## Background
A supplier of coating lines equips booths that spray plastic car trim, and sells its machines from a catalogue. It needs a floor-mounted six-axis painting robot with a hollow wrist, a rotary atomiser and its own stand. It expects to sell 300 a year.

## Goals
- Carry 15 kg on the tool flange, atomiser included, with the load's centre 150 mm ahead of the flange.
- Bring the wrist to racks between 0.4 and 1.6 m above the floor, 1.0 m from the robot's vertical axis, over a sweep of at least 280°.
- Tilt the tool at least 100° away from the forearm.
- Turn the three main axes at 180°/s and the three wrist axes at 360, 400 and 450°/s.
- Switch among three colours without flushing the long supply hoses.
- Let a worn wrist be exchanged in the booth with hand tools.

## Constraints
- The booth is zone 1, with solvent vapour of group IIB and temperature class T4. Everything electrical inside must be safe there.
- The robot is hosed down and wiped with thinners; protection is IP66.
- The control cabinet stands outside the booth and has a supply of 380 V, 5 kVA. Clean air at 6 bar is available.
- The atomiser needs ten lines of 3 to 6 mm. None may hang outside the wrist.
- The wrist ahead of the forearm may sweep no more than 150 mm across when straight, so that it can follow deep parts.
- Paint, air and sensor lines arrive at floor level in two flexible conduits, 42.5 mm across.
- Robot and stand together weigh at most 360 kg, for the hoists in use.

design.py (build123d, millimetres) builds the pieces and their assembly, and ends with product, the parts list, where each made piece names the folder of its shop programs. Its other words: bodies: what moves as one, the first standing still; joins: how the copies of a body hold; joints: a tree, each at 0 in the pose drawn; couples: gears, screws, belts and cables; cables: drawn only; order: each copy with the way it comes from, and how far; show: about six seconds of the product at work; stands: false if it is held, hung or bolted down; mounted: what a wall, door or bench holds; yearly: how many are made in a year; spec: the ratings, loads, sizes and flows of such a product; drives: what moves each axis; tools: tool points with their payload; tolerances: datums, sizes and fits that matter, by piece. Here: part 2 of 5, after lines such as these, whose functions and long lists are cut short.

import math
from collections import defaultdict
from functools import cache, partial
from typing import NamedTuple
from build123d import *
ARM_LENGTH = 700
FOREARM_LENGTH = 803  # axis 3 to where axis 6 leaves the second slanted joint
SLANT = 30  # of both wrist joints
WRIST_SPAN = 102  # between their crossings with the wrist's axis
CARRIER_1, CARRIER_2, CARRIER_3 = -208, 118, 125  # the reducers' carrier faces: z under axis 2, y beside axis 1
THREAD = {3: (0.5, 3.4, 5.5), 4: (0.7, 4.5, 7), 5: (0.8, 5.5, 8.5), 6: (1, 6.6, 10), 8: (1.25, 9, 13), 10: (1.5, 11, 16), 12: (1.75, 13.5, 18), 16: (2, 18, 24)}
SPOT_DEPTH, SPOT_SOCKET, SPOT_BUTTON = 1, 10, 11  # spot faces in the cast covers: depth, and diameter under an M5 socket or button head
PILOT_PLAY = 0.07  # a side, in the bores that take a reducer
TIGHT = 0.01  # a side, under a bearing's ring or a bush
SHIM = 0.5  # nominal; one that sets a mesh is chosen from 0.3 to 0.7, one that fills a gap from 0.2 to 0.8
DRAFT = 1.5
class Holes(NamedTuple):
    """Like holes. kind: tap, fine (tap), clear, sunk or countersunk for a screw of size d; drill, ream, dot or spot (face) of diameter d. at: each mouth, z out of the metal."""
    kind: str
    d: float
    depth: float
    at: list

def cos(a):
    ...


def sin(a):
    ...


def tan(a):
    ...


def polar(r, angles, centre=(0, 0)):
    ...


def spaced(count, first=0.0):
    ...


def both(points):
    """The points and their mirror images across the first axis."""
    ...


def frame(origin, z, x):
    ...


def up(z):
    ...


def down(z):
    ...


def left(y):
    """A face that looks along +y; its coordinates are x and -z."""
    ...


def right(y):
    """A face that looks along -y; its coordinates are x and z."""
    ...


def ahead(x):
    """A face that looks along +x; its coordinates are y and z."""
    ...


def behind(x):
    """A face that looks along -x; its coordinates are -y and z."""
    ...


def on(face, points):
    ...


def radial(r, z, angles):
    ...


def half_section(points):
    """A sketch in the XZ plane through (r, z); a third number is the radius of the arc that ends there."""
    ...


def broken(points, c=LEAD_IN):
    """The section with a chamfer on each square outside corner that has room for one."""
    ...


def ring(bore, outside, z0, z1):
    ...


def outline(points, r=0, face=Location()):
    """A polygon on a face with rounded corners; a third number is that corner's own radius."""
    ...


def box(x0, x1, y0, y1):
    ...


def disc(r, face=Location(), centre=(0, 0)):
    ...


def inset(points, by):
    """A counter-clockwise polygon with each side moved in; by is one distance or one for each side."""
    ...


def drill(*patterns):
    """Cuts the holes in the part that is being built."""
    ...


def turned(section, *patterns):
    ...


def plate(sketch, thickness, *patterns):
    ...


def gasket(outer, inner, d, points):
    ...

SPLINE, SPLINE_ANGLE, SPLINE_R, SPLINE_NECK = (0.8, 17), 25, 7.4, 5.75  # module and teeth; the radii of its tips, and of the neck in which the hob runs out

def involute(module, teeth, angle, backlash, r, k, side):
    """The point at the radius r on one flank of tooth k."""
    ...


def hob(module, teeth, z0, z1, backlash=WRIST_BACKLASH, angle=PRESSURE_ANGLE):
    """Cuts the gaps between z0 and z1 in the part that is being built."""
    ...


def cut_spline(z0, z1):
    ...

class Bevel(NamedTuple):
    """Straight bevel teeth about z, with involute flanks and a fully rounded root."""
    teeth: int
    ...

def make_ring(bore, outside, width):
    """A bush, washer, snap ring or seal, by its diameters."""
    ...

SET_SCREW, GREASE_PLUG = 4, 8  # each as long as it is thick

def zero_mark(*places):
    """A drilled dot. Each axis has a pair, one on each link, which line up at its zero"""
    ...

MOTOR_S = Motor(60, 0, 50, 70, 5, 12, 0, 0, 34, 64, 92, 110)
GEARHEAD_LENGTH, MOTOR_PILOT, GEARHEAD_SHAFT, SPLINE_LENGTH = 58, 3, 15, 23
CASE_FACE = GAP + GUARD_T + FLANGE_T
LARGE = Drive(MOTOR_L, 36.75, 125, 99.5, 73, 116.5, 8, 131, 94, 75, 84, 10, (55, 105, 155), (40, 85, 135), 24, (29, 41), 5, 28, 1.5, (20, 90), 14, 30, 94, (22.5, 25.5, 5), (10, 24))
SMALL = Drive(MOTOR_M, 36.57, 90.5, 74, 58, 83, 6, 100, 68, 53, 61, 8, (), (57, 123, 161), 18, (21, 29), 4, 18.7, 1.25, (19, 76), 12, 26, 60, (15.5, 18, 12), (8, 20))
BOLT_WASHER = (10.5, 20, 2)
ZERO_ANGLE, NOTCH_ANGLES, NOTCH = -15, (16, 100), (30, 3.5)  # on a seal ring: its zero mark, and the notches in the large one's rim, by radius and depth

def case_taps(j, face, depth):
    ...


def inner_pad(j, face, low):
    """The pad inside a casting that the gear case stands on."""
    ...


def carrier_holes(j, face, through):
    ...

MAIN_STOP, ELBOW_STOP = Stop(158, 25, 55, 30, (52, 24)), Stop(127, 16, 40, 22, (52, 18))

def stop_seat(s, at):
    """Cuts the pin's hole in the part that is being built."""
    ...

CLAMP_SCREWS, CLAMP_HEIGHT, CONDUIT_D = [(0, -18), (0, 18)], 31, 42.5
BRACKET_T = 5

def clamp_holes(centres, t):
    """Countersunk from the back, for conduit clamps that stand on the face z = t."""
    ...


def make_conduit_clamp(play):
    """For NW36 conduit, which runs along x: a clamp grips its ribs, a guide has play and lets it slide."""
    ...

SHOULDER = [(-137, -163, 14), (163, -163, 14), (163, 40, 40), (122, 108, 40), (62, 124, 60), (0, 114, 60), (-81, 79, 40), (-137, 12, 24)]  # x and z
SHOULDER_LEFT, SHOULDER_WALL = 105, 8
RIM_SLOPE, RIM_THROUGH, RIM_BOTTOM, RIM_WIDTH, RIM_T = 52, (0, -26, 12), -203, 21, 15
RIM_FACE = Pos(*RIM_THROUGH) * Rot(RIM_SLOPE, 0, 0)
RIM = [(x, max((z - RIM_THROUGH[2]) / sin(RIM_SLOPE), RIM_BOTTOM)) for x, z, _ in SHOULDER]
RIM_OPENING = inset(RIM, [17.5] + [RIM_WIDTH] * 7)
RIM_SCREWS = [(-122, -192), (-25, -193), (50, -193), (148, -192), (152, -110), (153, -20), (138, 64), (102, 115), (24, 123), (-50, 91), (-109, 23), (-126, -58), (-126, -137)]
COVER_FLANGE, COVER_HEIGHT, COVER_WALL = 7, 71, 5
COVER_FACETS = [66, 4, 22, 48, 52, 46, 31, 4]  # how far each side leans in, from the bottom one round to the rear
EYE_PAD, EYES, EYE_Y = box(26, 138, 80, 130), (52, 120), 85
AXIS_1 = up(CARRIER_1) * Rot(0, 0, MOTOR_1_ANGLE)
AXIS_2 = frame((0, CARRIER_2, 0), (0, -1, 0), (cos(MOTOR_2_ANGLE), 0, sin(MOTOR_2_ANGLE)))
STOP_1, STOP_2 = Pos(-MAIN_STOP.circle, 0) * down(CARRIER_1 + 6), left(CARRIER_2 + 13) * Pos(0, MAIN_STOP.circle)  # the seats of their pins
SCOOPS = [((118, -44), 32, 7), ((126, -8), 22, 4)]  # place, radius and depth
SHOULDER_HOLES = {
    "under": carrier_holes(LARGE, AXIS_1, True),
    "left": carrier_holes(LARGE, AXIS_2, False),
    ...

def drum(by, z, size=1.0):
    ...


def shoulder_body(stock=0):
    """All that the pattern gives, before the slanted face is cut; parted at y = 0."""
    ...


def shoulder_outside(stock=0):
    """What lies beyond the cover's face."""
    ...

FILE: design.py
def shoulder_room(stock=0):
    with BuildPart() as room:
        inside = [(*p, max(q[2] - SHOULDER_WALL, 6)) for p, q in zip(inset(SHOULDER, SHOULDER_WALL + 1), SHOULDER)]
        extrude(outline(inside, face=right(SHOULDER_LEFT - SHOULDER_WALL)), 280)
        fillet(room.faces().sort_by(Axis.Y)[-1].edges(), 4)
        extrude(outline(box(-250, 250, -330, 300), face=RIM_FACE * up(-RIM_T)), 260, mode=Mode.SUBTRACT)
        extrude(outline(box(-250, 250, -330, RIM_BOTTOM + 12), face=RIM_FACE), -100, mode=Mode.SUBTRACT)
        extrude(outline(box(EYES[0] - 14, EYES[1] + 14, EYE_Y - 14, 120), 10, up(91)), 40, mode=Mode.SUBTRACT)  # it stays clear of the gear case of axis 2 on its way in
        extrude(outline(RIM_OPENING, 12, RIM_FACE * up(stock + 1)), -RIM_T - stock - 2)
        extrude(drum(7.5, CARRIER_1 + LARGE.wall - 3), 40)
        for bolt in LARGE.bolts(False):  # the way of washer and driver past the rim
            extrude(disc(BOLT_WASHER[1] / 2 + 1, AXIS_2 * up(LARGE.top), bolt), 60)
        for face in AXIS_1, AXIS_2:
            add(inner_pad(LARGE, face * up(stock), stock + 5), mode=Mode.SUBTRACT)
            extrude(disc(LARGE.pilot + PILOT_PLAY - stock, face * up(-stock)), LARGE.wall + 2 * stock + 0.5)
    return room.part


def make_shoulder():
    with BuildPart() as shoulder:
        add(shoulder_body())
        add(shoulder_outside(), mode=Mode.SUBTRACT)
        add(shoulder_room(), mode=Mode.SUBTRACT)
        stop_seat(MAIN_STOP, STOP_1)
        stop_seat(MAIN_STOP, STOP_2)
        drill(*(h for side in SHOULDER_HOLES.values() for h in side))
    return shoulder.part


def scoop(wall):
    """Cuts the two round hollows by the cover's front edge, moved in by wall."""
    for place, r, depth in SCOOPS:
        with Locations(Pos(*place, COVER_HEIGHT + r - depth) * Rot(0, 90, 0)):
            Sphere(r + wall, mode=Mode.SUBTRACT)


def shoulder_cover_body(stock=0):
    foot = inset(RIM, 18)
    with BuildPart() as body:
        loft([outline(foot, face=up(COVER_FLANGE)), outline(inset(foot, COVER_FACETS), face=up(COVER_HEIGHT))], ruled=True)
        fillet(body.edges().filter_by(lambda e: e.center().Z > COVER_FLANGE + 1), 5)
        extrude(outline(inset(RIM, 1 - stock * tan(DRAFT)), 18, up(-stock)), COVER_FLANGE + stock, taper=DRAFT)
        fillet(body.faces().filter_by(Plane.XY).sort_by(Axis.Z)[1].outer_wire().edges(), 1.5)
        fillet(body.faces().filter_by(Plane.XY).sort_by(Axis.Z)[1].inner_wires()[0].edges(), 2)
        scoop(0)
    return body.part


def shoulder_cover_room(stock=0):
    rise, foot = COVER_HEIGHT - COVER_FLANGE, inset(RIM, 18)
    rings = [outline(inset(foot, [COVER_WALL * math.hypot(1, lean / rise) + lean * (z - COVER_FLANGE) / rise for lean in COVER_FACETS]), 4, up(z)) for z in (COVER_FLANGE - 3, COVER_HEIGHT - COVER_WALL)]
    with BuildPart() as room:
        loft(rings, ruled=True)
        fillet(room.faces().sort_by(Axis.Z)[-1].edges(), 3)
        extrude(rings[0], -COVER_FLANGE + 3 - stock, taper=-3)
        scoop(COVER_WALL)
    return room.part


SHOULDER_COVER_HOLES = Holes("clear", 5, COVER_FLANGE, on(down(0), [(x, -y) for x, y in RIM_SCREWS]))
SHOULDER_COVER_SEATS = Holes("spot", SPOT_SOCKET, SPOT_DEPTH, on(up(COVER_FLANGE), RIM_SCREWS))
REAR_LEAN = math.degrees(math.atan(COVER_FACETS[-1] / (COVER_HEIGHT - COVER_FLANGE)))
COVER_PLUG = Holes("tap", SET_SCREW, COVER_WALL + 1, [Pos(RIM[0][0] + 18, -155, COVER_FLANGE) * Rot(0, REAR_LEAN - 90, 0) * Pos(12, 0)])  # a drain


def make_shoulder_cover():
    with BuildPart() as cover:
        add(shoulder_cover_body())
        add(shoulder_cover_room(), mode=Mode.SUBTRACT)
        drill(SHOULDER_COVER_HOLES, SHOULDER_COVER_SEATS, COVER_PLUG)
    return cover.part


def make_shoulder_gasket():
    return gasket(outline(inset(RIM, 1), 18), outline(RIM_OPENING, 12), 5, RIM_SCREWS)


@cache
def make_lifting_eye():
    """DIN 580, M16."""
    with BuildPart() as eye:
        revolve(half_section([(0, -27), (6.5, -27), (8, -25.5), (8, 0), (17.5, 0), (15, 8), (0, 8)]), Axis.Z)
        with Locations(Pos(0, 0, 31) * Rot(90, 0, 0)):
            Torus(24.5, 7)
    return eye.part


# ---------------------------------------------------------------- lower arm: x from axis 2 to axis 3, y as on the shoulder, z backward
ARM_HALF, ARM_INNER, ARM_PARTING, ARM_OUTER, ARM_WALL = 81, 149, 156, 215, 8
HUB_R, HEAD_R, ARM_FLANGE_R, STOP_SECTOR = 109, 102, 128, 147
ARM_SEAT = ARM_OUTER + 2  # the machined faces for the two outer covers
HUB_WINDOW, HUB_COVER_R, HUB_SCREWS = 76, 96, polar(87, spaced(8, 22.5))
ARM_COVER_FROM, ARM_COVER_INSET, ARM_COVER_RIM = 250, 11, 19
ARM_COVER_SCREWS = both([(260, 30), (330, 61), (440, 61), (550, 61), *polar(82, (114, 68, 23), (ARM_LENGTH, 0))])
HATCH, HATCH_T, HATCH_SEAT = box(372, 586, -63, 63), 3, ARM_INNER - 1
HATCH_SCREWS = both([(381, 26), (410, 54), (479, 54), (548, 54), (577, 26)])
BRACKET_X, BRACKET_PAD = (133, 556), ARM_HALF + 3
BRACKET_SCREWS = box(-9, 9, 172, 196)  # along and across the arm
BRACKET_FROM, BRACKET_HALF = 160, 16
BRACKET_CLAMPS = (269, 349), (229, 293)
RATING_PLATE, WARNING_PLATE, LABEL_T = box(305, 368, -53, -15), box(247, 296, -53, 41), 0.8
LABEL_STUD, LABEL_MARGIN = (2, 5), 3.5  # a grooved stud in each corner: diameter and length
LABEL_STUDS = inset(RATING_PLATE, LABEL_MARGIN) + inset(WARNING_PLATE, LABEL_MARGIN)
BOND_STUD = (230, -12)
INNER_PAD, INNER_PAD_Y, INNER_SCREWS = box(307, 353, -32, -10), 165, {"earth": (318, -21), "clip": (342, -21)}  # for the earth wire and the harness
CLIP_R = 14.5
ARM_RIB = 440  # inside both flanks
# Under the long cover and the hatch the walls run on, so that the arm is a closed box in torsion; only these openings lead in
OUTER_FLOOR, HAND_HOLE, HEAD_WINDOW_FROM = ARM_OUTER - 1, (36, (333, -11)), 585
INNER_FLOOR, HATCH_HOLE_R, HATCH_HOLES = ARM_INNER + 1, 30, [(432, 0), (520, 0)]
ARM_STOP = right(CARRIER_3 + 15) * Pos(*polar(ELBOW_STOP.circle, [150], (ARM_LENGTH, 0))[0])
CASE_2, CASE_3 = right(CARRIER_2), right(CARRIER_3) * Pos(ARM_LENGTH, 0)
ARM_HOLES = {
    "inner": (case_taps(LARGE, CASE_2 * up(-CASE_FACE), 22), case_taps(SMALL, CASE_3 * up(-CASE_FACE), 14), Holes("tap", 4, 12, on(right(HATCH_SEAT), HATCH_SCREWS)), Holes("tap", 6, 12, on(right(ARM_INNER - 4), [BOND_STUD])), Holes("drill", *LABEL_STUD, on(right(ARM_INNER), LABEL_STUDS))),
    "outer": (Holes("tap", 5, 12, on(left(ARM_SEAT), HUB_SCREWS + ARM_COVER_SCREWS)), Holes("tap", 6, 10, on(left(INNER_PAD_Y), INNER_SCREWS.values()))),
    "rear": (Holes("tap", 6, 13, [Pos(x + a, b, BRACKET_PAD) for x in BRACKET_X for a, b in BRACKET_SCREWS]),),
}


def arm_outline(by, face, start=None):
    """The arm seen from the side, moved in by so much; with start, only what lies beyond that x."""
    with BuildSketch(Plane(face)) as sketch:
        with Locations((ARM_LENGTH, 0)):
            Circle(HEAD_R - by)
        Polygon(*box(start or 0, ARM_LENGTH, by - ARM_HALF, ARM_HALF - by), align=None)
        if not start:
            Circle(HUB_R - by)
        fillet([v for v in sketch.vertices() if ARM_LENGTH - HEAD_R < v.X < ARM_LENGTH], 120)
        fillet([v for v in sketch.vertices() if (v.X < start + 1 if start else 0 < v.X < HUB_R)], 40 - by / 2)
    return sketch.sketch


def arm_body(stock=0):
    """Parted at the back of its flange."""
    with BuildPart() as body:
        extrude(arm_outline(0, right(ARM_PARTING)), ARM_OUTER - ARM_PARTING, dir=(0, 1, 0), taper=DRAFT)
        extrude(arm_outline(0, right(ARM_PARTING)), ARM_PARTING - ARM_INNER, taper=DRAFT)
        fillet(body.faces().sort_by(Axis.Y)[-1].edges(), 8)
        fillet(body.faces().sort_by(Axis.Y)[0].edges(), 6)  # this blend ends at the parting
        with BuildSketch(Plane(right(ARM_PARTING))):
            Circle(STOP_SECTOR)
            Polygon(*box(0, 200, -ARM_HALF, ARM_HALF), align=None, mode=Mode.INTERSECT)
            Circle(ARM_FLANGE_R)
        extrude(amount=ARM_PARTING - CARRIER_2 - CASE_FACE + stock, taper=DRAFT)
        extrude(disc(HEAD_R - 2, right(ARM_PARTING), (ARM_LENGTH, 0)), ARM_PARTING - CARRIER_3 - CASE_FACE + stock, taper=DRAFT)
        extrude(outline(HATCH, 30, right(ARM_INNER + 1)), 2 + stock, taper=DRAFT)
        extrude(disc(11, right(ARM_INNER + 1), BOND_STUD), 5 + stock, taper=10)
        extrude(disc(HUB_COVER_R + 1, left(ARM_OUTER - 1)), 3 + stock, taper=DRAFT)
        extrude(arm_outline(ARM_COVER_INSET - 1, left(ARM_OUTER - 1), ARM_COVER_FROM - 1), 3 + stock, taper=DRAFT)
        extrude(disc(14, ARM_STOP * up(-15)), 15 + stock, taper=DRAFT)
        extrude(arm_outline(ARM_COVER_INSET + ARM_COVER_RIM, left(OUTER_FLOOR), ARM_COVER_FROM + ARM_COVER_RIM), 4 + stock, taper=-3, mode=Mode.SUBTRACT)
        extrude(outline(inset(HATCH, 18), 14, right(INNER_FLOOR)), 3 + stock, taper=-3, mode=Mode.SUBTRACT)
        for x in BRACKET_X:
            loft([outline(box(x - 20, x + 20, 60, BRACKET_PAD + 1.5 * stock), face=right(ARM_PARTING)), outline(box(x - 18, x + 18, 60, BRACKET_PAD + stock), face=right(ARM_OUTER - 6))])
    return body.part


def arm_openings():
    """Each lies on the outside of its wall."""
    head = arm_outline(ARM_COVER_INSET + ARM_COVER_RIM + 1, left(OUTER_FLOOR), HEAD_WINDOW_FROM)
    return [head, disc(HAND_HOLE[0], left(OUTER_FLOOR), HAND_HOLE[1]), *(disc(HATCH_HOLE_R, right(INNER_FLOOR), centre) for centre in HATCH_HOLES)]


def arm_room(stock=0):
    with BuildPart() as room:
        extrude(arm_outline(ARM_WALL, right(ARM_INNER + ARM_WALL + 1)), ARM_INNER + 2 * ARM_WALL + 1 - ARM_OUTER)
        fillet(room.edges().filter_by(Axis.Y, reverse=True), 4)
        for x in BRACKET_X:
            extrude(outline(box(x - 17, x + 17, BRACKET_PAD - 18, BRACKET_PAD), 4, right(ARM_OUTER)), ARM_OUTER - ARM_INNER, mode=Mode.SUBTRACT)
        for side in (1, -1):
            extrude(outline(box(ARM_RIB - 11, ARM_RIB + 11, *sorted((side * 60, side * ARM_HALF))), 5, right(ARM_OUTER)), ARM_OUTER - ARM_INNER, mode=Mode.SUBTRACT)
        extrude(disc(15, ARM_STOP * up(-ELBOW_STOP.depth - 6)), 12, mode=Mode.SUBTRACT)
        extrude(outline(INNER_PAD, 6, left(INNER_PAD_Y + stock)), -stock - 9, mode=Mode.SUBTRACT)
        for j, face in (LARGE, CASE_2), (SMALL, CASE_3):
            extrude(disc(j.body + PILOT_PLAY - stock, face * up(stock - CASE_FACE)), -stock - 20)
        extrude(disc(HUB_WINDOW, left(ARM_SEAT + stock)), -stock - 12)
        for opening in arm_openings():
            extrude(opening, -ARM_WALL - 1)
    return room.part


def make_lower_arm():
    with BuildPart() as arm:
        add(arm_body())
        add(arm_room(), mode=Mode.SUBTRACT)
        stop_seat(ELBOW_STOP, ARM_STOP)
        drill(*(h for side in ARM_HOLES.values() for h in side))
    return arm.part


DISH_FLANGE, DISH_HEIGHT, DISH_WALL = 6, 16, 4
ARM_COVER_HOLES = Holes("clear", 5, DISH_FLANGE, on(down(0), ARM_COVER_SCREWS))
ARM_COVER_SEATS = Holes("spot", SPOT_BUTTON, SPOT_DEPTH, on(up(DISH_FLANGE), ARM_COVER_SCREWS))
HUB_COVER = [(0, 9), (58, 9), (HUB_WINDOW - 2, 0), (HUB_COVER_R, 0), (HUB_COVER_R - 0.2, 4), (HUB_COVER_R - 2, DISH_FLANGE), (HUB_WINDOW + 2, DISH_FLANGE), (60, 14), (0, 14)]
HUB_COVER_HOLES = Holes("clear", 5, DISH_FLANGE, on(down(0), HUB_SCREWS))
HUB_COVER_SEATS = Holes("spot", SPOT_BUTTON, SPOT_DEPTH, on(up(DISH_FLANGE), HUB_SCREWS))


def arm_cover_body(stock=0):
    rise = DISH_HEIGHT - DISH_FLANGE
    with BuildPart() as body:
        extrude(arm_outline(ARM_COVER_INSET - stock * tan(2), up(-stock), ARM_COVER_FROM - stock * tan(2)), DISH_FLANGE + stock, taper=2)
        extrude(arm_outline(ARM_COVER_INSET + 15, up(DISH_FLANGE), ARM_COVER_FROM + 16), rise, taper=35)
        fillet(body.faces().sort_by(Axis.Z)[-1].edges(), 5)
        fillet(body.faces().filter_by(Plane.XY).sort_by(Axis.Z)[1].inner_wires()[0].edges(), 3)
    return body.part


def arm_cover_room(stock=0):
    with BuildPart() as room:
        extrude(arm_outline(ARM_COVER_INSET + ARM_COVER_RIM - stock * tan(25), up(-stock), ARM_COVER_FROM + ARM_COVER_RIM - stock * tan(25)), DISH_HEIGHT - DISH_WALL + stock, taper=25)
        fillet(room.faces().sort_by(Axis.Z)[-1].edges(), 3)
    return room.part


def make_arm_cover():
    with BuildPart() as cover:
        add(arm_cover_body())
        add(arm_cover_room(), mode=Mode.SUBTRACT)
        drill(ARM_COVER_HOLES, ARM_COVER_SEATS)
    return cover.part


def make_arm_gasket():
    return gasket(arm_outline(ARM_COVER_INSET, Location(), ARM_COVER_FROM), arm_outline(ARM_COVER_INSET + ARM_COVER_RIM, Location(), ARM_COVER_FROM + ARM_COVER_RIM), 5, ARM_COVER_SCREWS)


def make_hub_cover():
    return turned(HUB_COVER, HUB_COVER_HOLES, HUB_COVER_SEATS)


def make_hub_gasket():
    return gasket(disc(HUB_COVER_R), disc(HUB_WINDOW), 5, HUB_SCREWS)


def make_hatch():
    return plate(outline(HATCH, 30), HATCH_T, Holes("clear", 4, HATCH_T, on(up(HATCH_T), HATCH_SCREWS)))


def make_hatch_gasket():
    return gasket(outline(HATCH, 30), outline(inset(HATCH, 18), 14), 4, HATCH_SCREWS)


def make_harness_clip():
    """Its screw stands on the origin, and the harness runs along x."""
    reach = -INNER_SCREWS["clip"][1]
    with BuildPart() as clip:
        with BuildSketch(Plane.YZ):
            with Locations((reach, CLIP_R)):
                Circle(CLIP_R)
                Circle(CLIP_R - 2, mode=Mode.SUBTRACT)
            Polygon(*box(-7, reach, 0, 1.6), align=None)
        extrude(amount=7.5, both=True)
        drill(Holes("clear", 6, 1.6, [up(1.6)]))
    return clip.part


def make_label(corners):
    return plate(outline(corners, 1.5), LABEL_T, Holes("drill", LABEL_STUD[0] + 0.3, LABEL_T, on(up(LABEL_T), inset(corners, LABEL_MARGIN))))


@cache
def make_label_stud():
    d, length = LABEL_STUD
    return turned([(0, -length), (0.35 * d, -length), (d / 2, 0.3 * d - length), (d / 2, 0), (0.9 * d, 0), (0.2 * d, 0.6 * d, -d), (0, 0.6 * d)])


def bracket_outline(k):
    return outline(box(-BRACKET_HALF, BRACKET_HALF, BRACKET_FROM, BRACKET_CLAMPS[k][1] + 27), 4)


def bracket_holes(k):
    return Holes("clear", 6, BRACKET_T, on(up(BRACKET_T), BRACKET_SCREWS)), clamp_holes([(0, y) for y in BRACKET_CLAMPS[k]], BRACKET_T)


def make_bracket(k):
    return plate(bracket_outline(k), BRACKET_T, *bracket_holes(k))


# ---------------------------------------------------------------- elbow: x along axis 4, origin on axis 3
ELBOW_REAR, ELBOW_WAIST, ELBOW_FRONT, ELBOW_WALL = -188, -118, 176, 6
ELBOW = [(0, 74, 0), (-79, 71, 26), (-79, -46, 20), (-48, -85, 14), (0, -87, 0), (48, -85, 14), (79, -46, 20), (79, 71, 26)]  # y and z
ELBOW_TAIL = [(0, 64, 0), (-76, 61, 48), (-76, -42, 30), (-46, -78, 24), (0, -80, 0), (46, -78, 24), (76, -42, 30), (76, 61, 48)]
TAIL_SCREWS = [(y * side, z) for y, z in ((26, 54), (58, 39), (68, -28), (30, -71)) for side in (1, -1)]
TAIL_RIM, TAIL_RIM_T, TAIL_HEIGHT = 16, 16, 52
MOTOR_WAY = [(-73, 56), (-73, -14), (-35, -46), (-35, -80), (35, -80), (35, -46), (73, -14), (73, 56)]
ELBOW_SCREWS = [(y * side, z) for y, z in ((44, 64), (68, -34), (46, -68)) for side in (1, -1)]
ELBOW_DOWELS = [(0, 65), (56, -51)]
SIDE_Y, SIDE_PLATE = -84, box(-124, 72, -76, 56)
SIDE_SCREWS = [(x, z) for x in (-114, -26, 62) for z in (-67, 47)] + [(63, -7), (-115, -7)]
SIDE_CLAMPS = [(-84, 22), (-84, -48)]
SHELF_TOP, SHELF_BEND = -90, 8
SHELF, SHELF_SLOTS = [(-124, -35, 12), (0, -150, 12), (72, -150, 12), (72, -SHELF_BEND), (-124, -SHELF_BEND)], [(-84, -32), (-22, -32)]  # x, and the way in from the side plate
SHELF_HOLES = [(-40, -65), (39, -26)]
VALVE_PAD, VALVE_TOP, VALVE_SCREWS = box(-78, 62, -26, 26), 76, [(-69, 0), (53, 0)]
AXIS_3 = frame((0, CARRIER_3, 0), (0, -1, 0), (-1, 0, 0))
STOP_3 = left(CARRIER_3 - 5) * Pos(*polar(ELBOW_STOP.circle, [33])[0])
STOP_WEB = [(50, -60), (94, -85), (124, -85), (124, -52), (58, -22)]  # x and z
ELBOW_MARK = zero_mark(Pos(-72 * tan(ZERO_ANGLE), 108, 73 - 88 * tan(1)))
ELBOW_PLUG = Holes("tap", SET_SCREW, ELBOW_WALL + 1, on(right(ELBOW[1][0]), [(134, -8)]))  # for the leak test's gauge
SIDE_BLANKS = [(42, -10), (42, -21)]  # two screws shut the tapped holes for a further clamp
ELBOW_HOLES = {
    "left": carrier_holes(SMALL, AXIS_3, True),
    "right": (Holes("tap", 5, 16, on(right(SIDE_Y), SIDE_SCREWS)),),
    "front": (Holes("tap", 6, 14, on(ahead(ELBOW_FRONT), ELBOW_SCREWS)), Holes("ream", 6, 11, on(ahead(ELBOW_FRONT), ELBOW_DOWELS))),
    "rear": (Holes("tap", 5, 11.5, on(behind(ELBOW_REAR), TAIL_SCREWS)),),
    "top": (Holes("tap", 5, 9, on(up(VALVE_TOP), VALVE_SCREWS)),),
}


def shrunk(points, by, face):
    """A section of the elbow, moved in all round."""
    return outline([(*p, max(q[2] - by, 4) * bool(q[2])) for p, q in zip(inset(points, by), points)], face=face)


def hub_outline(by, y):
    return outline([(-113 + by, by - 54, 14), (-50, by - 72, 30), (76 - by, by - 72, 60 - by), (76 - by, 72 - by, 60 - by), (-50, 72 - by, 30), (-113 + by, 54 - by, 14)], face=right(y))


def elbow_body(stock=0):
    """Parted at y = 0."""
    with BuildPart() as body:
        loft([shrunk(ELBOW_TAIL, 0, ahead(ELBOW_REAR)), shrunk(ELBOW, 0, ahead(ELBOW_WAIST))], ruled=True)
        extrude(shrunk(ELBOW, 0, ahead(ELBOW_WAIST)), ELBOW_FRONT - ELBOW_WAIST)
        with BuildPart(mode=Mode.PRIVATE) as hub:
            extrude(hub_outline(-1, 20), CARRIER_3 - 26, dir=(0, 1, 0), taper=1)
            fillet(hub.faces().sort_by(Axis.Y)[-1].edges(), 5)
        add(hub.part)
        extrude(disc(SMALL.carrier + 1, left(CARRIER_3 - 10)), 10 + stock, taper=3)
        extrude(outline(STOP_WEB, 13, right(20)), CARRIER_3 - 29, dir=(0, 1, 0), taper=1)
        extrude(disc(13, STOP_3 * up(-5)), 5 + stock, taper=3)
        extrude(outline(inset(SIDE_PLATE, -1), 13, right(-50)), -SIDE_Y - 50 + stock, taper=DRAFT)
        for side in (1, -1):
            x0, x1, y = VALVE_PAD[0][0], VALVE_PAD[2][0], VALVE_PAD[2][1]
            loft([outline(box(x0 - 1, x1 + 1, 68, VALVE_TOP + 1.4 * stock), face=right(0)), outline(box(x0, x1, 68, VALVE_TOP + stock), face=right(side * y))])
    return body.part


def elbow_room(stock=0):
    with BuildPart() as room:
        loft([shrunk(ELBOW_TAIL, ELBOW_WALL - 1, ahead(ELBOW_REAR + TAIL_RIM_T)), shrunk(ELBOW, ELBOW_WALL, ahead(ELBOW_WAIST))], ruled=True)
        extrude(shrunk(ELBOW, ELBOW_WALL, ahead(ELBOW_WAIST)), ELBOW_FRONT - 19 - ELBOW_WAIST)
        extrude(outline(inset(SIDE_PLATE, -1), 13, right(-70.5)), 20, mode=Mode.SUBTRACT)
        extrude(outline(inset(SIDE_PLATE, 7), 8, right(-70.5)), -35)
        for centre in VALVE_SCREWS:
            extrude(disc(7, up(63), centre), 10, taper=-10, mode=Mode.SUBTRACT)
        extrude(hub_outline(ELBOW_WALL + 1, 0), SMALL.wall - 3 - CARRIER_3)
        add(inner_pad(SMALL, AXIS_3 * up(stock), stock + 5), mode=Mode.SUBTRACT)
        extrude(disc(SMALL.pilot + PILOT_PLAY - stock, AXIS_3 * up(-stock)), SMALL.wall + 2 * stock + 0.5)
        extrude(shrunk(ELBOW_TAIL, TAIL_RIM, ahead(ELBOW_REAR - 2 * stock)), TAIL_RIM_T + 1 + 2 * stock)
        extrude(outline(MOTOR_WAY, 5, ahead(ELBOW_FRONT + 2 * stock)), -20 - 2 * stock)
        extrude(outline(inset(SIDE_PLATE, 17), 10, right(SIDE_Y - stock)), -16 - stock)
    return room.part


def make_elbow():
    with BuildPart() as elbow:
        add(elbow_body())
        add(elbow_room(), mode=Mode.SUBTRACT)
        stop_seat(ELBOW_STOP, STOP_3)
        drill(*(h for side in ELBOW_HOLES.values() for h in side), ELBOW_MARK, ELBOW_PLUG)
    return elbow.part


TAIL_DOME = [(1, 0), (0.975, 0.35), (0.92, 0.65), (0.8, 0.89), (0.55, 1)]  # shares of its width and of its height
TAIL_BRIM, TAIL_WALL, TAIL_CROWN = 14, 5.5, 4  # the wall thins from the brim, where it is fed, to the crown


def tail_dome(by, foot, top):
    """Adds the smooth dome, moved in from the cover's edge by so much, to the part that is being built."""
    corners = [(*p, (q[2] - by) * bool(q[2])) for p, q in zip(inset(ELBOW_TAIL, by), ELBOW_TAIL)]
    loft([outline([tuple(size * v for v in corner) for corner in corners], face=up(foot + rise * (top - foot))) for size, rise in TAIL_DOME])


def tail_cover_body(stock=0):
    with BuildPart() as body:
        extrude(shrunk(ELBOW_TAIL, 0, up(-stock)), DISH_FLANGE + stock, taper=2)
        tail_dome(TAIL_BRIM, DISH_FLANGE, TAIL_HEIGHT)
    return body.part


def tail_cover_room(stock=0):
    by, foot = TAIL_BRIM + TAIL_WALL, DISH_FLANGE - 1
    with BuildPart() as room:
        tail_dome(by, foot, TAIL_HEIGHT - TAIL_CROWN)
        loft([shrunk(ELBOW_TAIL, by - (foot - z) / 6, up(z)) for z in (-stock, foot)], ruled=True)
    return room.part


TAIL_COVER_HOLES = Holes("clear", 5, DISH_FLANGE, on(down(0), [(y, -z) for y, z in TAIL_SCREWS]))
TAIL_COVER_SEATS = Holes("spot", SPOT_SOCKET, SPOT_DEPTH, on(up(DISH_FLANGE), TAIL_SCREWS))


def make_tail_cover():
    with BuildPart() as cover:
        add(tail_cover_body())
        add(tail_cover_room(), mode=Mode.SUBTRACT)
        drill(TAIL_COVER_HOLES, TAIL_COVER_SEATS)
    return cover.part


def make_tail_gasket():
    return gasket(shrunk(ELBOW_TAIL, 0, Location()), shrunk(ELBOW_TAIL, TAIL_RIM, Location()), 5, TAIL_SCREWS)


def side_plate_holes():
    return Holes("clear", 5, BRACKET_T, on(up(BRACKET_T), SIDE_SCREWS)), clamp_holes(SIDE_CLAMPS, BRACKET_T), Holes("tap", 4, BRACKET_T, on(up(BRACKET_T), SIDE_BLANKS))


def side_face(low):
    """The side plate's upright part, down to low."""
    (x0, _), _, (x1, top), _ = SIDE_PLATE
    return outline([(x0, low, 0), (x1, low, 0), (x1, top), (x0, top)], 12)


def shelf_outline(face):
    with BuildSketch(Plane(face)) as sketch:
        add(outline(SHELF))
        with Locations(*SHELF_SLOTS):
            SlotOverall(44, 10, mode=Mode.SUBTRACT)
        with Locations(*SHELF_HOLES):
            Circle(4, mode=Mode.SUBTRACT)
    return sketch.sketch


def make_side_plate():
    """It closes the elbow, carries the two conduits, and is bent under the elbow to a shelf for tying tubes to."""
    t, r, y, (x0, _), (x1, _) = BRACKET_T, SHELF_BEND, SHELF_TOP, *SIDE_PLATE[:2]
    with BuildPart() as part:
        extrude(side_face(y + r), t)
        extrude(outline([(y + r + 1, 0), (y + r + 1, t), (y - t, t, r + t), (y - t, -r - 1), (y, -r - 1), (y, 0, r)], face=ahead(x0)), x1 - x0, dir=(1, 0, 0))
        extrude(shelf_outline(right(y)), t, dir=(0, -1, 0))
        drill(*side_plate_holes())
    return part.part


def make_side_gasket():
    return gasket(outline(SIDE_PLATE, 12), outline(inset(SIDE_PLATE, 17), 10), 5, SIDE_SCREWS)


VALVE_PITCH = 10.5
VALVE_PORTS = [(VALVE_PITCH * k - 50, 11) for k in range(9)]  # along the island and up: six for the colour changer; trigger, dump and cup wash for the atomiser


def make_valve_island():
    with BuildPart() as island:
        extrude(outline(VALVE_PAD, 4), 6)
        for x, z in VALVE_PORTS:
            extrude(outline(box(x - 5, x + 5, -24, 24), 1.5, Pos(0, 0, 6)), 11)
            extrude(disc(4, right(-24), (x, z)), 8)
        drill(Holes("clear", 5, 6, on(up(6), VALVE_SCREWS)))
    return island.part


# ---------------------------------------------------------------- forearm
BULKHEAD_T = 16
BULKHEAD_FRONT = ELBOW_FRONT + BULKHEAD_T
WRIST_MODULE, WRIST_TEETH = 1.25, (20, 54)
SHAFT_R = WRIST_MODULE * sum(WRIST_TEETH) / 2
SHAFT_ANGLES = {4: 270, 5: 30, 6: 150}  # from +y toward +z
SHAFTS = polar(SHAFT_R, SHAFT_ANGLES.values())
TUBE_END, TUBE_R, TUBE_WALL = 509, 65, 5
TUBE_FLANGE_R, TUBE_FLANGE_T, TUBE_PILOT, TUBE_COLLAR, TUBE_NOTCH = 78.5, 11, 63.5, 66, 6
TUBE_SCREWS = polar(73, (75, 105, -9, 189, -62, 242))
WRIST_BASE_R, WRIST_CIRCLE = 64, 57.5
WRIST_SCREWS, WRIST_DOWELS = polar(WRIST_CIRCLE, spaced(6)), polar(WRIST_CIRCLE, (90, 210))
HOSE_WINDOW = box(396, 476, -17, 17)
SIDE_PAD, SIDE_PAD_Y, PAD_SCREWS = box(222, 420, -24, 24), 66, {"unit": box(234, 314, -15, 15), "regulator": [(336, 0), (380, 0)], "post": both([(404, 10)])}
COVER_ROWS = [(ELBOW_FRONT, 139, -102, 82, 12), (BULKHEAD_FRONT, 139, -102, 82, 12), (225, 136, -101, 81, 14), (545, 77, -73, 73, 30), (612, 66, -66, 66, 44), (680, 54, -54, 54, 48)]  # x, half width, bottom, top, corner
COVER_T, COVER_SEAM, COVER_SKIRT, COVER_SCREW_Y = 2.5, 0.25, 9, 30
LATCH_X, LATCH_Y, LATCH_R = PAD_SCREWS["post"][0][0], 93, (20, 35)
UNIONS = [(-103, -16), (-123, -16), (-103, -36), (-123, -36)]  # air to the pump, the turbine's bearing and the two regulators
PILOTS = [(-126, 69), (-126, 60), (-116, 60), (-116, 69), (-106, 69), (-96, 69), (-108, -1), (-118, -1), (-128, -1)]  # one for each valve of the island
CONDUIT_ENTRY, ENTRY_R, SHAFT_WAY, PILOT_DEPTH = (-106, 31), 23.5, 12.5, 2.5
BULKHEAD_CORD, BULKHEAD_GROOVE = 2, (2.5, 1.5)  # the O-ring round the motors' room; its groove's width and depth
GEARHEAD_SCREWS = [(x + a, y + b) for x, y in SHAFTS for a, b in MOTOR_S.screws]
BULKHEAD_HOLES = {
    "elbow": Holes("sunk", 6, BULKHEAD_T, on(up(BULKHEAD_T), ELBOW_SCREWS)),
    "gearheads": Holes("sunk", MOTOR_S.screw, BULKHEAD_T - PILOT_DEPTH, on(up(BULKHEAD_T - PILOT_DEPTH), GEARHEAD_SCREWS)),
    "unions": Holes("tap", 12, BULKHEAD_T, on(up(BULKHEAD_T), UNIONS)),
    "pilots": Holes("tap", 5, BULKHEAD_T, on(up(BULKHEAD_T), PILOTS)),
    "dowels": Holes("ream", 6.02, BULKHEAD_T, on(up(BULKHEAD_T), ELBOW_DOWELS)),
    "outlet": Holes("tap", 12, BULKHEAD_T - PILOT_DEPTH, [up(BULKHEAD_T - PILOT_DEPTH)]),
}
SPARE_TAP = Holes("tap", 3, 10, [Pos(-130, 13) * down(0)])  # for a tube clip; a screw keeps the paint out of it
TUBE_TAPS = Holes("tap", 6, 10.5, on(up(BULKHEAD_T), TUBE_SCREWS))  # blind, for the room behind is purged


def cover_corners(row, wall, foot):
    """The left half of a section of the process cover, moved in by wall, from y = foot outward."""
    _, half, low, high, r = row
    bottom, top = ([(y, z + way * (wall + y * tan(DRAFT))) for y in (foot, half - wall)] for z, way in ((low, 1), (high, -1)))
    return [bottom[0], (*bottom[1], r - wall), (*top[1], r - wall), top[0]]


def cover_screws(side, wall=0):
    """Through the bottom and the top of the left (1) or the right (-1) half, into the bulkhead's edge."""
    low, *_, high = cover_corners(COVER_ROWS[0], wall, COVER_SCREW_Y)
    return [frame((ELBOW_FRONT + BULKHEAD_T / 2, side * y, z), (0, side * sin(DRAFT), way * cos(DRAFT)), (1, 0, 0)) for (y, z), way in ((low, -1), (high, 1))]


BULKHEAD_INSET = COVER_T + 0.04  # the process covers sit on its edge
EDGE_TAPS = Holes("tap", 4, 11, [ahead(ELBOW_FRONT).inverse() * at * up(-COVER_T) for side in (1, -1) for at in cover_screws(side)])


def bulkhead_outline():
    half = cover_corners(COVER_ROWS[0], BULKHEAD_INSET, 0)
    return outline(half + [(-y, *rest) for y, *rest in half[2:0:-1]])


def groove_line(by=0):
    """The middle of the O-ring's groove, moved out by so much."""
    with BuildSketch() as sketch:
        add(outline(MOTOR_WAY, 5))
        offset(amount=BULKHEAD_GROOVE[0] + by)
    return sketch.sketch


def make_bulkhead():
    """z runs along the forearm. It carries the three wrist motors and closes the elbow."""
    width, depth = BULKHEAD_GROOVE
    with BuildPart() as part:
        extrude(bulkhead_outline(), BULKHEAD_T)
        extrude(groove_line(width / 2) - groove_line(-width / 2), depth, mode=Mode.SUBTRACT)
        extrude(disc(TUBE_PILOT + 0.02, up(BULKHEAD_T)), -PILOT_DEPTH, mode=Mode.SUBTRACT)
        for centre in GEARHEAD_SCREWS:
            extrude(disc(THREAD[MOTOR_S.screw][2] / 2 + 0.75, up(BULKHEAD_T), centre), -PILOT_DEPTH, mode=Mode.SUBTRACT)
        for centre in SHAFTS:
            extrude(disc(MOTOR_S.pilot / 2 + 0.01, centre=centre), MOTOR_PILOT + 0.5, mode=Mode.SUBTRACT)
            extrude(disc(SHAFT_WAY, centre=centre), BULKHEAD_T, mode=Mode.SUBTRACT)
        extrude(disc(ENTRY_R, centre=CONDUIT_ENTRY), BULKHEAD_T, mode=Mode.SUBTRACT)
        drill(*BULKHEAD_HOLES.values(), TUBE_TAPS, EDGE_TAPS, SPARE_TAP)
    return part.part


def make_bulkhead_seal():
    path = groove_line().face().outer_wire()
    with BuildPart() as seal:
        sweep(disc(BULKHEAD_CORD / 2, Plane(path @ 0, z_dir=path % 0).location), path)
    return seal.part


OUTLET_R, OUTLET_LENGTH = 18, 45


def make_purge_outlet():
    """A sprung valve with a spark arrester. Its two switches tell the cabinet that the housings hold pressure and that air flows out of them"""
    stud = BULKHEAD_T - PILOT_DEPTH
    return turned(broken([(3, -stud), (6, -stud), (6, 0), (OUTLET_R, 0), (OUTLET_R, OUTLET_LENGTH), (3, OUTLET_LENGTH)]))


CUFF_LENGTH = 52  # from the clamp's middle
CUFF_END = SIDE_CLAMPS[1][0] + CUFF_LENGTH


def make_end_clamp():
    """The lower conduit ends in its smooth cuff."""
    with BuildPart() as clamp:
        add(make_conduit_clamp(0))
        with Locations(up(CLAMP_HEIGHT) * ahead(0)):
            add(turned(broken(ring(CONDUIT_D / 2, CONDUIT_D / 2 + 2, 0, CUFF_LENGTH))))
    return clamp.part

def make_grommet():
    bore, lip = CONDUIT_D / 2 + 0.1, ENTRY_R + 1
    return turned([(bore, -3), (lip, -3), (lip, 0), (ENTRY_R, 0), (ENTRY_R, BULKHEAD_T), (lip, BULKHEAD_T), (ENTRY_R - 1, BULKHEAD_T + 3), (bore, BULKHEAD_T + 3)])


PAD_T = 11
PAD_HOLES = {side: (Holes("tap", 5, PAD_T, on(face, PAD_SCREWS["unit"] + PAD_SCREWS["regulator"])), Holes("tap", 6, PAD_T, on(face, PAD_SCREWS["post"]))) for side, face in (("left", left(SIDE_PAD_Y)), ("right", right(-SIDE_PAD_Y)))}
TUBE_HOLES = {
    "rear": (Holes("clear", 6, TUBE_FLANGE_T, on(behind(BULKHEAD_FRONT), TUBE_SCREWS)),),
    "front": (Holes("tap", 5, 12, on(ahead(TUBE_END), WRIST_SCREWS)), Holes("ream", 5.02, 9, on(ahead(TUBE_END), WRIST_DOWELS))),
    **PAD_HOLES,
}
END_WALL, END_BORE = 17, 49  # the ring at the tube's front end; the shafts lie in view behind it


def forearm_body(stock=0):
    """Parted at y = 0; the pattern adds the stock on its ends and behind its flange."""
    x0, x1, back, collar = BULKHEAD_FRONT, TUBE_END, BULKHEAD_FRONT + TUBE_FLANGE_T, TUBE_COLLAR + stock / 2
    pilot = [(0, x0 - 2), (TUBE_PILOT - 0.02, x0 - 2), (TUBE_PILOT - 0.02, x0), (TUBE_FLANGE_R, x0)]
    section = [*([(0, x0), (TUBE_FLANGE_R, x0)] if stock else pilot), (TUBE_FLANGE_R, back), (collar, back), (collar, back + 4.5), (TUBE_R, back + 5.5), (TUBE_R, x1), (0, x1)]
    with BuildPart() as body:
        add(Rot(0, 90, 0) * revolve(half_section(section), Axis.Z, mode=Mode.PRIVATE))
        for face in left(50), right(-50):
            extrude(outline(SIDE_PAD, 8, face), SIDE_PAD_Y - 50 + stock, taper=3)
    return body.part


def forearm_room(stock=0):
    x0, x1, bore = BULKHEAD_FRONT - 2 - 2 * stock, TUBE_END, TUBE_R - TUBE_WALL
    section = [(0, x0), (bore, x0), (bore, x1 - END_WALL - 8), (END_BORE, x1 - END_WALL), (END_BORE, x1 + 2 * stock), (0, x1 + 2 * stock)]
    with BuildPart() as room:
        add(Rot(0, 90, 0) * revolve(half_section(section), Axis.Z, mode=Mode.PRIVATE))
        for face in left(SIDE_PAD_Y - PAD_T), right(PAD_T - SIDE_PAD_Y):
            extrude(outline(SIDE_PAD, 8, face), 10, mode=Mode.SUBTRACT)
    return room.part


def make_forearm_tube():
    with BuildPart() as tube:
        add(forearm_body())
        add(forearm_room(), mode=Mode.SUBTRACT)
        extrude(outline(HOSE_WINDOW, 12, up(45)), 25, mode=Mode.SUBTRACT)
        for centre in SHAFTS:
            extrude(disc(SHAFT_WAY, ahead(TUBE_END), centre), -END_WALL - 8, mode=Mode.SUBTRACT)
        for centre in ELBOW_SCREWS:  # the way to the screws that hold the forearm
            extrude(disc(TUBE_NOTCH, ahead(BULKHEAD_FRONT), centre), TUBE_FLANGE_T, mode=Mode.SUBTRACT)
        drill(*(h for side in TUBE_HOLES.values() for h in side))
    return tube.part


def cover_form(wall, past=0.0):
    """The left half of the process cover, moved in by wall, as a solid; past lengthens it at both ends."""
    rows = [(COVER_ROWS[0][0] - past, *COVER_ROWS[0][1:])] * bool(past) + COVER_ROWS + [(COVER_ROWS[-1][0] + past, *COVER_ROWS[-1][1:])] * bool(past)
    foot = -COVER_SKIRT if wall else COVER_SEAM
    with BuildPart() as form:
        loft([outline(cover_corners(row, wall, foot), face=ahead(row[0])) for row in rows], ruled=True)
        dish = [(0, -wall), (LATCH_R[0] + wall / 2, -wall), (LATCH_R[1] + wall / 2, 19 - wall), (0, 19 - wall)]
        add(left(LATCH_Y) * Pos(LATCH_X, 0) * revolve(half_section(dish), Axis.Z, mode=Mode.PRIVATE), mode=Mode.SUBTRACT)
    return form.part


def cover_holes(side):
    latch = (left if side > 0 else right)(side * LATCH_Y)
    return Holes("clear", 6, COVER_T + 1, on(latch, PAD_SCREWS["post"])), Holes("clear", 4, COVER_T + 1, cover_screws(side))


@cache
def make_process_cover_left():
    with BuildPart() as cover:
        add(cover_form(0))
        add(cover_form(COVER_T, 1), mode=Mode.SUBTRACT)
        drill(*cover_holes(1))
    return cover.part


def make_process_cover_right():
    with BuildPart() as cover:
        add(mirror(make_process_cover_left(), Plane.XZ, mode=Mode.PRIVATE))
    return cover.part


POST_HEIGHT, POST_STUD, POST_R, POST_FLATS, POST_FLAT_HEIGHT = LATCH_Y - COVER_T - SIDE_PAD_Y, 6, 7, 12, 8
COVER_POST = broken([(0, -8), (POST_STUD / 2, -8), (POST_STUD / 2, -2), (2.2, -2), (2.2, 0), (POST_R, 0), (POST_R, POST_HEIGHT), (0, POST_HEIGHT)])
COVER_POST_HOLE = Holes("tap", 6, 12, [up(POST_HEIGHT)])


@cache
def make_cover_post():
    with BuildPart() as post:
        revolve(half_section(COVER_POST), Axis.Z)
        for side in (1, -1):
            extrude(outline(box(side * POST_FLATS / 2, side * 2 * POST_R, -POST_R, POST_R), face=up(POST_HEIGHT)), POST_FLAT_HEIGHT, dir=(0, 0, -1), mode=Mode.SUBTRACT)
        drill(COVER_POST_HOLE)
    return post.part


UNIT_SCREWS = [(x - PAD_SCREWS["unit"][0][0], y) for x, y in PAD_SCREWS["unit"]]
REGULATOR_SCREWS = [(x - PAD_SCREWS["regulator"][0][0], y) for x, y in PAD_SCREWS["regulator"]]
COLOUR_VALVES = (22, 40, 58)


def make_colour_changer():
    """Three colours, solvent, air and dump on one block"""
    with BuildPart() as changer:
        extrude(outline(box(-8, 88, -22, 22), 3), 6)
        extrude(outline(box(10, 70, -17, 17), 2), 36)
        for x in COLOUR_VALVES:
            extrude(disc(8, right(0), (x, 22)), 48, both=True)
        extrude(disc(5, ahead(2), (0, 24)), 76)
        drill(Holes("clear", 5, 6, on(up(6), UNIT_SCREWS)))
    return changer.part


def make_metering_pump():
    """An encoder on its air motor counts the turns, and the cabinet sets the air by it"""
    with BuildPart() as pump:
        extrude(outline(box(-8, 88, -22, 22), 3), 6)
        extrude(outline(box(10, 70, -26, 26), 12), 40)
        extrude(disc(18, left(0), (40, -22)), 56)
        extrude(disc(12, left(0), (40, -22)), 66)
        extrude(disc(5, ahead(2), (0, 24)), 76)
        drill(Holes("clear", 5, 6, on(up(6), UNIT_SCREWS)))
    return pump.part


@cache
def make_regulator():
    with BuildPart() as regulator:
        extrude(outline(box(-6, 50, -16, 16), 3), 6)
        extrude(disc(15, centre=(22, 0)), 28)
        extrude(disc(4.5, right(0), (22, 14)), 24, both=True)
        drill(Holes("clear", 5, 6, on(up(6), REGULATOR_SCREWS)))
    return regulator.part


# ---------------------------------------------------------------- wrist drives
CROSSING = FOREARM_LENGTH - WRIST_SPAN  # axis 4 meets the first slanted joint
PLATE_T = 14
GEARS_FROM = TUBE_END + PLATE_T
SLOT, GEAR_WIDTH = 14, 10  # each pinion has its own place along the shafts
SLOTS = {6: GEARS_FROM, 5: GEARS_FROM + SLOT, 4: GEARS_FROM + 2 * SLOT}
GEAR_AT = {axis: x + 3 for axis, x in SLOTS.items()}
SHAFT_BEARING, NEEDLE_CUP = (15, 28, 7), (12, 16, 10)  # 6902, HK 1210
ROLLER_4, ROLLER_5, ROLLER_6 = (70, 100, 13), (80, 96, 8), (50, 66, 8)  # crossed-roller bearings; the idlers run on that of axis 6
BALL_50, BALL_40 = (50, 65, 7), (40, 52, 7)  # 6810, 6808, with C3 clearance, as both their rings are pressed
BUSH_50, BUSH_40 = (50.02, 55.04, 10), (40.02, 44.04, 10)  # as fitted; ISO 3547: housing H7, journal f7
JOURNALS, BUSH_SEATS = {5: 24.98, 6: 19.98}, {4: 27.505, 5: 22.005}
TAIL_SEAL, AXIS_4_SEAL, AXIS_6_SEAL, LINER_SEAL = (37, 47, 4), (80, 88, 4), (55, 63, 4), (26, 34, 4)  # they close the one grease room of all the wrist's gears
SEAL_COLLAR = (70, 80, 25)
PROUD = 0.2  # a bearing's ring stands so far out of its seat, so that the ring screwed over it clamps it
BASE_FLOOR, MAIN_BEARING_AT = GEARS_FROM + 3 * SLOT + 0.2, 581
MAIN_BEARING_END = MAIN_BEARING_AT + ROLLER_4[2]
SNAP_T, SNAP_HEIGHT, SNAP_WIDTH, SNAP_GROOVE = 1.5, 2.3, 1.6, 0.75  # snap rings SW40 and SW50: their section, and the width and depth of their grooves
FLAT, FLAT_LENGTH = 1.2, 6  # depth and length of the two flats that drive a gear; the rest of its bore is round and ground, and centres it
GEAR_SEATS = {axis: r + 0.01 for axis, r in JOURNALS.items()}

# Each drive shaft carries a splined muff at both ends: one takes the gearhead's shaft, the other the stub of a pinion.
SHAFT_D, HOB_ROOM, MUFF_R, MUFF_BORE, SPLINE_PLAY = 15, 9, 10, 6.2, 0.03
STUB_FROM = GEARS_FROM - SHAFT_BEARING[2] - HOB_ROOM - SPLINE_LENGTH
SHAFT_FROM = ELBOW_FRONT + MOTOR_S.shaft_length + 0.3
SHAFT_LENGTH = STUB_FROM - 0.3 - SHAFT_FROM
MUFFS_AT = ELBOW_FRONT + MOTOR_S.shaft_length - SPLINE_LENGTH, STUB_FROM - SPLINE_LENGTH
MUFF = [(MUFF_BORE + 1.5, 0), (MUFF_R - 0.5, 0), (MUFF_R, 0.5), (MUFF_R, 2 * SPLINE_LENGTH - 0.5), (MUFF_R - 0.5, 2 * SPLINE_LENGTH), (MUFF_BORE + 1.5, 2 * SPLINE_LENGTH), (MUFF_BORE, 2 * SPLINE_LENGTH - 1.5), (MUFF_BORE, 1.5)]
SHAFT_END = [(0, 0), (SPLINE_R - 1.5, 0), (SPLINE_R, 1.5), (SPLINE_R, SPLINE_LENGTH), (SPLINE_NECK, SPLINE_LENGTH), (SPLINE_NECK, SPLINE_LENGTH + HOB_ROOM), (SHAFT_D / 2, SPLINE_LENGTH + HOB_ROOM + 2)]
DRIVE_SHAFT = SHAFT_END + [(r, SHAFT_LENGTH - z) for r, z in reversed(SHAFT_END)]
SHAFT_SPLINES = (0, SPLINE_LENGTH), (SHAFT_LENGTH - SPLINE_LENGTH, SHAFT_LENGTH)
NOSES, PINION_BODY = {4: 2, 5: 5, 6: 8}, 9  # the stubs' plain noses, so that the three splines enter one after another


@cache
def make_drive_shaft():
    with BuildPart() as shaft:
        revolve(half_section(DRIVE_SHAFT), Axis.Z)
        for ends in SHAFT_SPLINES:
            cut_spline(*ends)
    return shaft.part


def spline_bore():
    """The corners of the broach."""
    radii = MUFF_BORE - 0.1, 6.35, 6.7, 7.1, SPLINE_R + 0.1
    return [involute(*SPLINE, SPLINE_ANGLE, -SPLINE_PLAY, r, k, side) for k in range(SPLINE[1]) for side in (-1, 1) for r in radii[::-side]]


@cache
def make_muff():
    with BuildPart() as muff:
        revolve(half_section(MUFF), Axis.Z)
        extrude(outline(spline_bore()), 2 * SPLINE_LENGTH, mode=Mode.SUBTRACT)
    return muff.part


def pinion_face(axis):
    return SLOTS[axis] + 0.5, SLOTS[axis] + SLOT - 0.5


def pinion_spline(axis):
    return STUB_FROM + NOSES[axis], STUB_FROM + SPLINE_LENGTH


def pinion_section(axis):
    """The stub, the seat of the ball bearing, the teeth, and the journal that runs in the needle cup."""
    (z0, z1), (s0, s1), tip, seat = pinion_face(axis), pinion_spline(axis), WRIST_MODULE * (WRIST_TEETH[0] / 2 + 1), SHAFT_BEARING[0] / 2 + TIGHT / 2
    shoulder, journal, end = BASE_FLOOR - 0.2, NEEDLE_CUP[0] / 2, BASE_FLOOR + NEEDLE_CUP[2] + 0.3
    stub = [(0, STUB_FROM), (SPLINE_NECK - 1, STUB_FROM), (SPLINE_NECK, STUB_FROM + 1), (SPLINE_NECK, s0), (SPLINE_R, s0 + 2), (SPLINE_R, s1), (SPLINE_NECK, s1), (SPLINE_NECK, s1 + HOB_ROOM), (seat, s1 + HOB_ROOM), (seat, GEARS_FROM)]
    teeth = [(PINION_BODY, z0), (tip - 0.5, z0), (tip, z0 + 0.5), (tip, z1 - 0.5), (tip - 0.5, z1), (PINION_BODY, z1)]
    return broken([*stub, (PINION_BODY, GEARS_FROM), *teeth, (PINION_BODY, shoulder), (journal, shoulder), (journal, end - 1), (journal - 0.5, end), (0, end)], 0.3)


def make_wrist_pinion(axis):
    """Cut on its shaft; z runs along the forearm, from axis 3."""
    with BuildPart() as pinion:
        revolve(half_section(pinion_section(axis)), Axis.Z)
        hob(WRIST_MODULE, WRIST_TEETH[0], *pinion_face(axis))
        cut_spline(*pinion_spline(axis))
    return pinion.part


def flipped(points):
    return [(x, -y) for x, y in points]


PLATE_SCREWS, TAIL_SEAL_AT = polar(42, spaced(3, 90)), GEARS_FROM - TAIL_SEAL[2] - 0.5
WRIST_PLATE = broken([(TAIL_SEAL[0] / 2 + 0.5, TUBE_END), (WRIST_BASE_R, TUBE_END), (WRIST_BASE_R, GEARS_FROM), (TAIL_SEAL[1] / 2, GEARS_FROM), (TAIL_SEAL[1] / 2, TAIL_SEAL_AT), (TAIL_SEAL[0] / 2 + 0.5, TAIL_SEAL_AT)])
PLATE_HOLES = {
    "front": (Holes("clear", 5, PLATE_T, on(up(GEARS_FROM), WRIST_SCREWS)), Holes("ream", 5, PLATE_T, on(up(GEARS_FROM), WRIST_DOWELS))),
    "rear": (Holes("countersunk", 4, PLATE_T, on(down(TUBE_END), flipped(PLATE_SCREWS))),),
}


def make_wrist_plate():
    """It shuts the gear room from behind and carries the pinions' bearings, so that the wrist's drive is built and set on the bench."""
    with BuildPart() as part:
        revolve(half_section(WRIST_PLATE), Axis.Z)
        for centre in SHAFTS:
            extrude(disc(SHAFT_BEARING[1] / 2, up(GEARS_FROM), centre), -SHAFT_BEARING[2], mode=Mode.SUBTRACT)
            extrude(disc(SHAFT_WAY, up(GEARS_FROM), centre), -PLATE_T, mode=Mode.SUBTRACT)
        drill(*(h for side in PLATE_HOLES.values() for h in side))
    return part.part


RETAINER_R, RETAINER_T, RETAINER_SCREWS, RETAINER_NOTCH = 61, 7, polar(55.5, spaced(6, 30)), 5.5
BASE_END, GEAR_ROOM = MAIN_BEARING_END - PROUD, 36
WRIST_BASE = broken([(GEAR_ROOM, GEARS_FROM), (WRIST_BASE_R, GEARS_FROM), (WRIST_BASE_R, BASE_END), (ROLLER_4[1] / 2, BASE_END), (ROLLER_4[1] / 2, MAIN_BEARING_AT), (45, MAIN_BEARING_AT), (45, MAIN_BEARING_AT - 1), (GEAR_ROOM, MAIN_BEARING_AT - 4)])
PINION_ROOM = WRIST_MODULE * (WRIST_TEETH[0] / 2 + 1) + 1
WRIST_BASE_HOLES = {
    "rear": (Holes("clear", 5, 50, on(down(GEARS_FROM), WRIST_SCREWS)), Holes("ream", 5.02, 9, on(down(GEARS_FROM), flipped(WRIST_DOWELS))), Holes("tap", 4, 12.5, on(down(GEARS_FROM), flipped(PLATE_SCREWS)))),
    "cups": (Holes("ream", NEEDLE_CUP[1] - 0.03, NEEDLE_CUP[2] + 1, on(down(BASE_FLOOR), flipped(SHAFTS))),),
    "front": (Holes("tap", 4, 8.5, on(up(BASE_END), RETAINER_SCREWS)), Holes("sunk", 5, 25, on(up(BASE_END), WRIST_SCREWS))),
    "grease": (Holes("fine", GREASE_PLUG, WRIST_BASE_R - GEAR_ROOM, radial(WRIST_BASE_R, SLOTS[4], [90])),),
}


def make_wrist_base():
    """z runs along the forearm, from axis 3."""
    with BuildPart() as base:
        revolve(half_section(WRIST_BASE), Axis.Z)
        for centre in SHAFTS:
            extrude(disc(PINION_ROOM, up(GEARS_FROM), centre), BASE_FLOOR - GEARS_FROM, mode=Mode.SUBTRACT)
        drill(*(h for side in WRIST_BASE_HOLES.values() for h in side))
    return base.part


SEAL_FLOOR = RETAINER_T - AXIS_4_SEAL[2] - 0.5


def retainer_section(seal, clamps_from, outside):
    """A ring that clamps a bearing's outer ring with its face z = 0, and holds a seal in its other face."""
    bore = seal[0] / 2 + 0.5
    return broken([(clamps_from, 0), (outside, 0), (outside, RETAINER_T), (seal[1] / 2, RETAINER_T), (seal[1] / 2, SEAL_FLOOR), (bore, SEAL_FLOOR), (bore, 0.8), (clamps_from, 0.8)])


RETAINER = retainer_section(AXIS_4_SEAL, 45, RETAINER_R)
RETAINER_HOLES = Holes("countersunk", 4, RETAINER_T, on(up(RETAINER_T), RETAINER_SCREWS))
RETAINER_MARK = zero_mark(Pos(0, -48, RETAINER_T))


def make_retainer():
    with BuildPart() as part:
        revolve(half_section(RETAINER), Axis.Z)
        for centre in WRIST_SCREWS:
            extrude(disc(RETAINER_NOTCH, centre=centre), RETAINER_T, mode=Mode.SUBTRACT)
        drill(RETAINER_HOLES, RETAINER_MARK)
    return part.part


# ---------------------------------------------------------------- wrist: z = 0 where the axes cross, +z toward the middle section
APEX = WRIST_SPAN / 2 / cos(SLANT)  # along each slanted axis, to where the two meet
SLANTED = Rot(0, -SLANT, 0)
CROWN_5, CROWN_6 = Bevel(26, 26.5, 31.5, SLANT / 2, 0, 1, 0.5), Bevel(20, 19.5, 24, SLANT / 2, 0, 1, 0.5)  # on the sleeves and the flange
WEDGE_CROWN, IDLER_CROWN = CROWN_5._replace(faces=-1, first=0), CROWN_6._replace(faces=-1, first=0)
IDLER_BEVEL, COUPLING_BEVEL = Bevel(22, 22, 27, SLANT, APEX, 1, 0.25), Bevel(42, 44.5, 49, SLANT, APEX, 1, 0.25)
HOLLOW = LINER_SEAL[1] / 2
HOLLOW_MOUTH = [(CROWN_6.inner, -9.5), (HOLLOW, -12)]  # a cone of 45 degrees, in sleeve 6 and in the tool flange
SECTION_R, BALL_R, SEAT = 47, 52, 17  # the slanted bearing begins at SEAT
SECTION_FROM = MAIN_BEARING_END + SEAL_COLLAR[2] - CROSSING
SLEEVE_4_END, SECTION_END = -27, -36
BALLS_END = {5: SLEEVE_4_END, 6: -15}  # the front face of each sleeve's bearing; the shim that sets its mesh lies on it
WRIST_SEAL = (100, 105, 3.6)  # in each slanted joint: a sprung PTFE lip, proof against thinners, that runs on the hardened and ground coupling ring


def back(x):
    return x - CROSSING


def snap_groove(r, z):
    """Four corners of a snap ring's groove, from z up."""
    floor = round(r) - SNAP_GROOVE
    return [(r, z), (floor, z), (floor, z + SNAP_WIDTH), (r, z + SNAP_WIDTH)]


@cache
def make_snap_ring(d):
    r = d / 2 - SNAP_GROOVE
    with BuildPart() as part:
        revolve(half_section(ring(r, r + SNAP_HEIGHT, 0, SNAP_T)), Axis.Z)
        extrude(outline(box(-2, 2, 0, d)), SNAP_T, mode=Mode.SUBTRACT)
    return part.part


SHIMS = {40: 43.5, 50: 54, 60: 65.8, 80: 85, 90: 95.8}  # bore: outside; each lies on one ring of a bearing only


def make_shim(bore):
    return make_ring(bore + 0.1, SHIMS[bore], SHIM)


GEAR_TIP = WRIST_MODULE * (WRIST_TEETH[1] / 2 + 1)
NECK_R, BUSH_SEAT, SLEEVE_4_ROOM = 31.5, 12, 29.5  # the neck lets the hob run out
SLEEVE_BORES = {4: 26, 5: 21, 6: HOLLOW}
GEAR_4, ROLLER_4_AT, SLEEVE_4_R = back(GEAR_AT[4]), back(MAIN_BEARING_AT), ROLLER_4[0] / 2
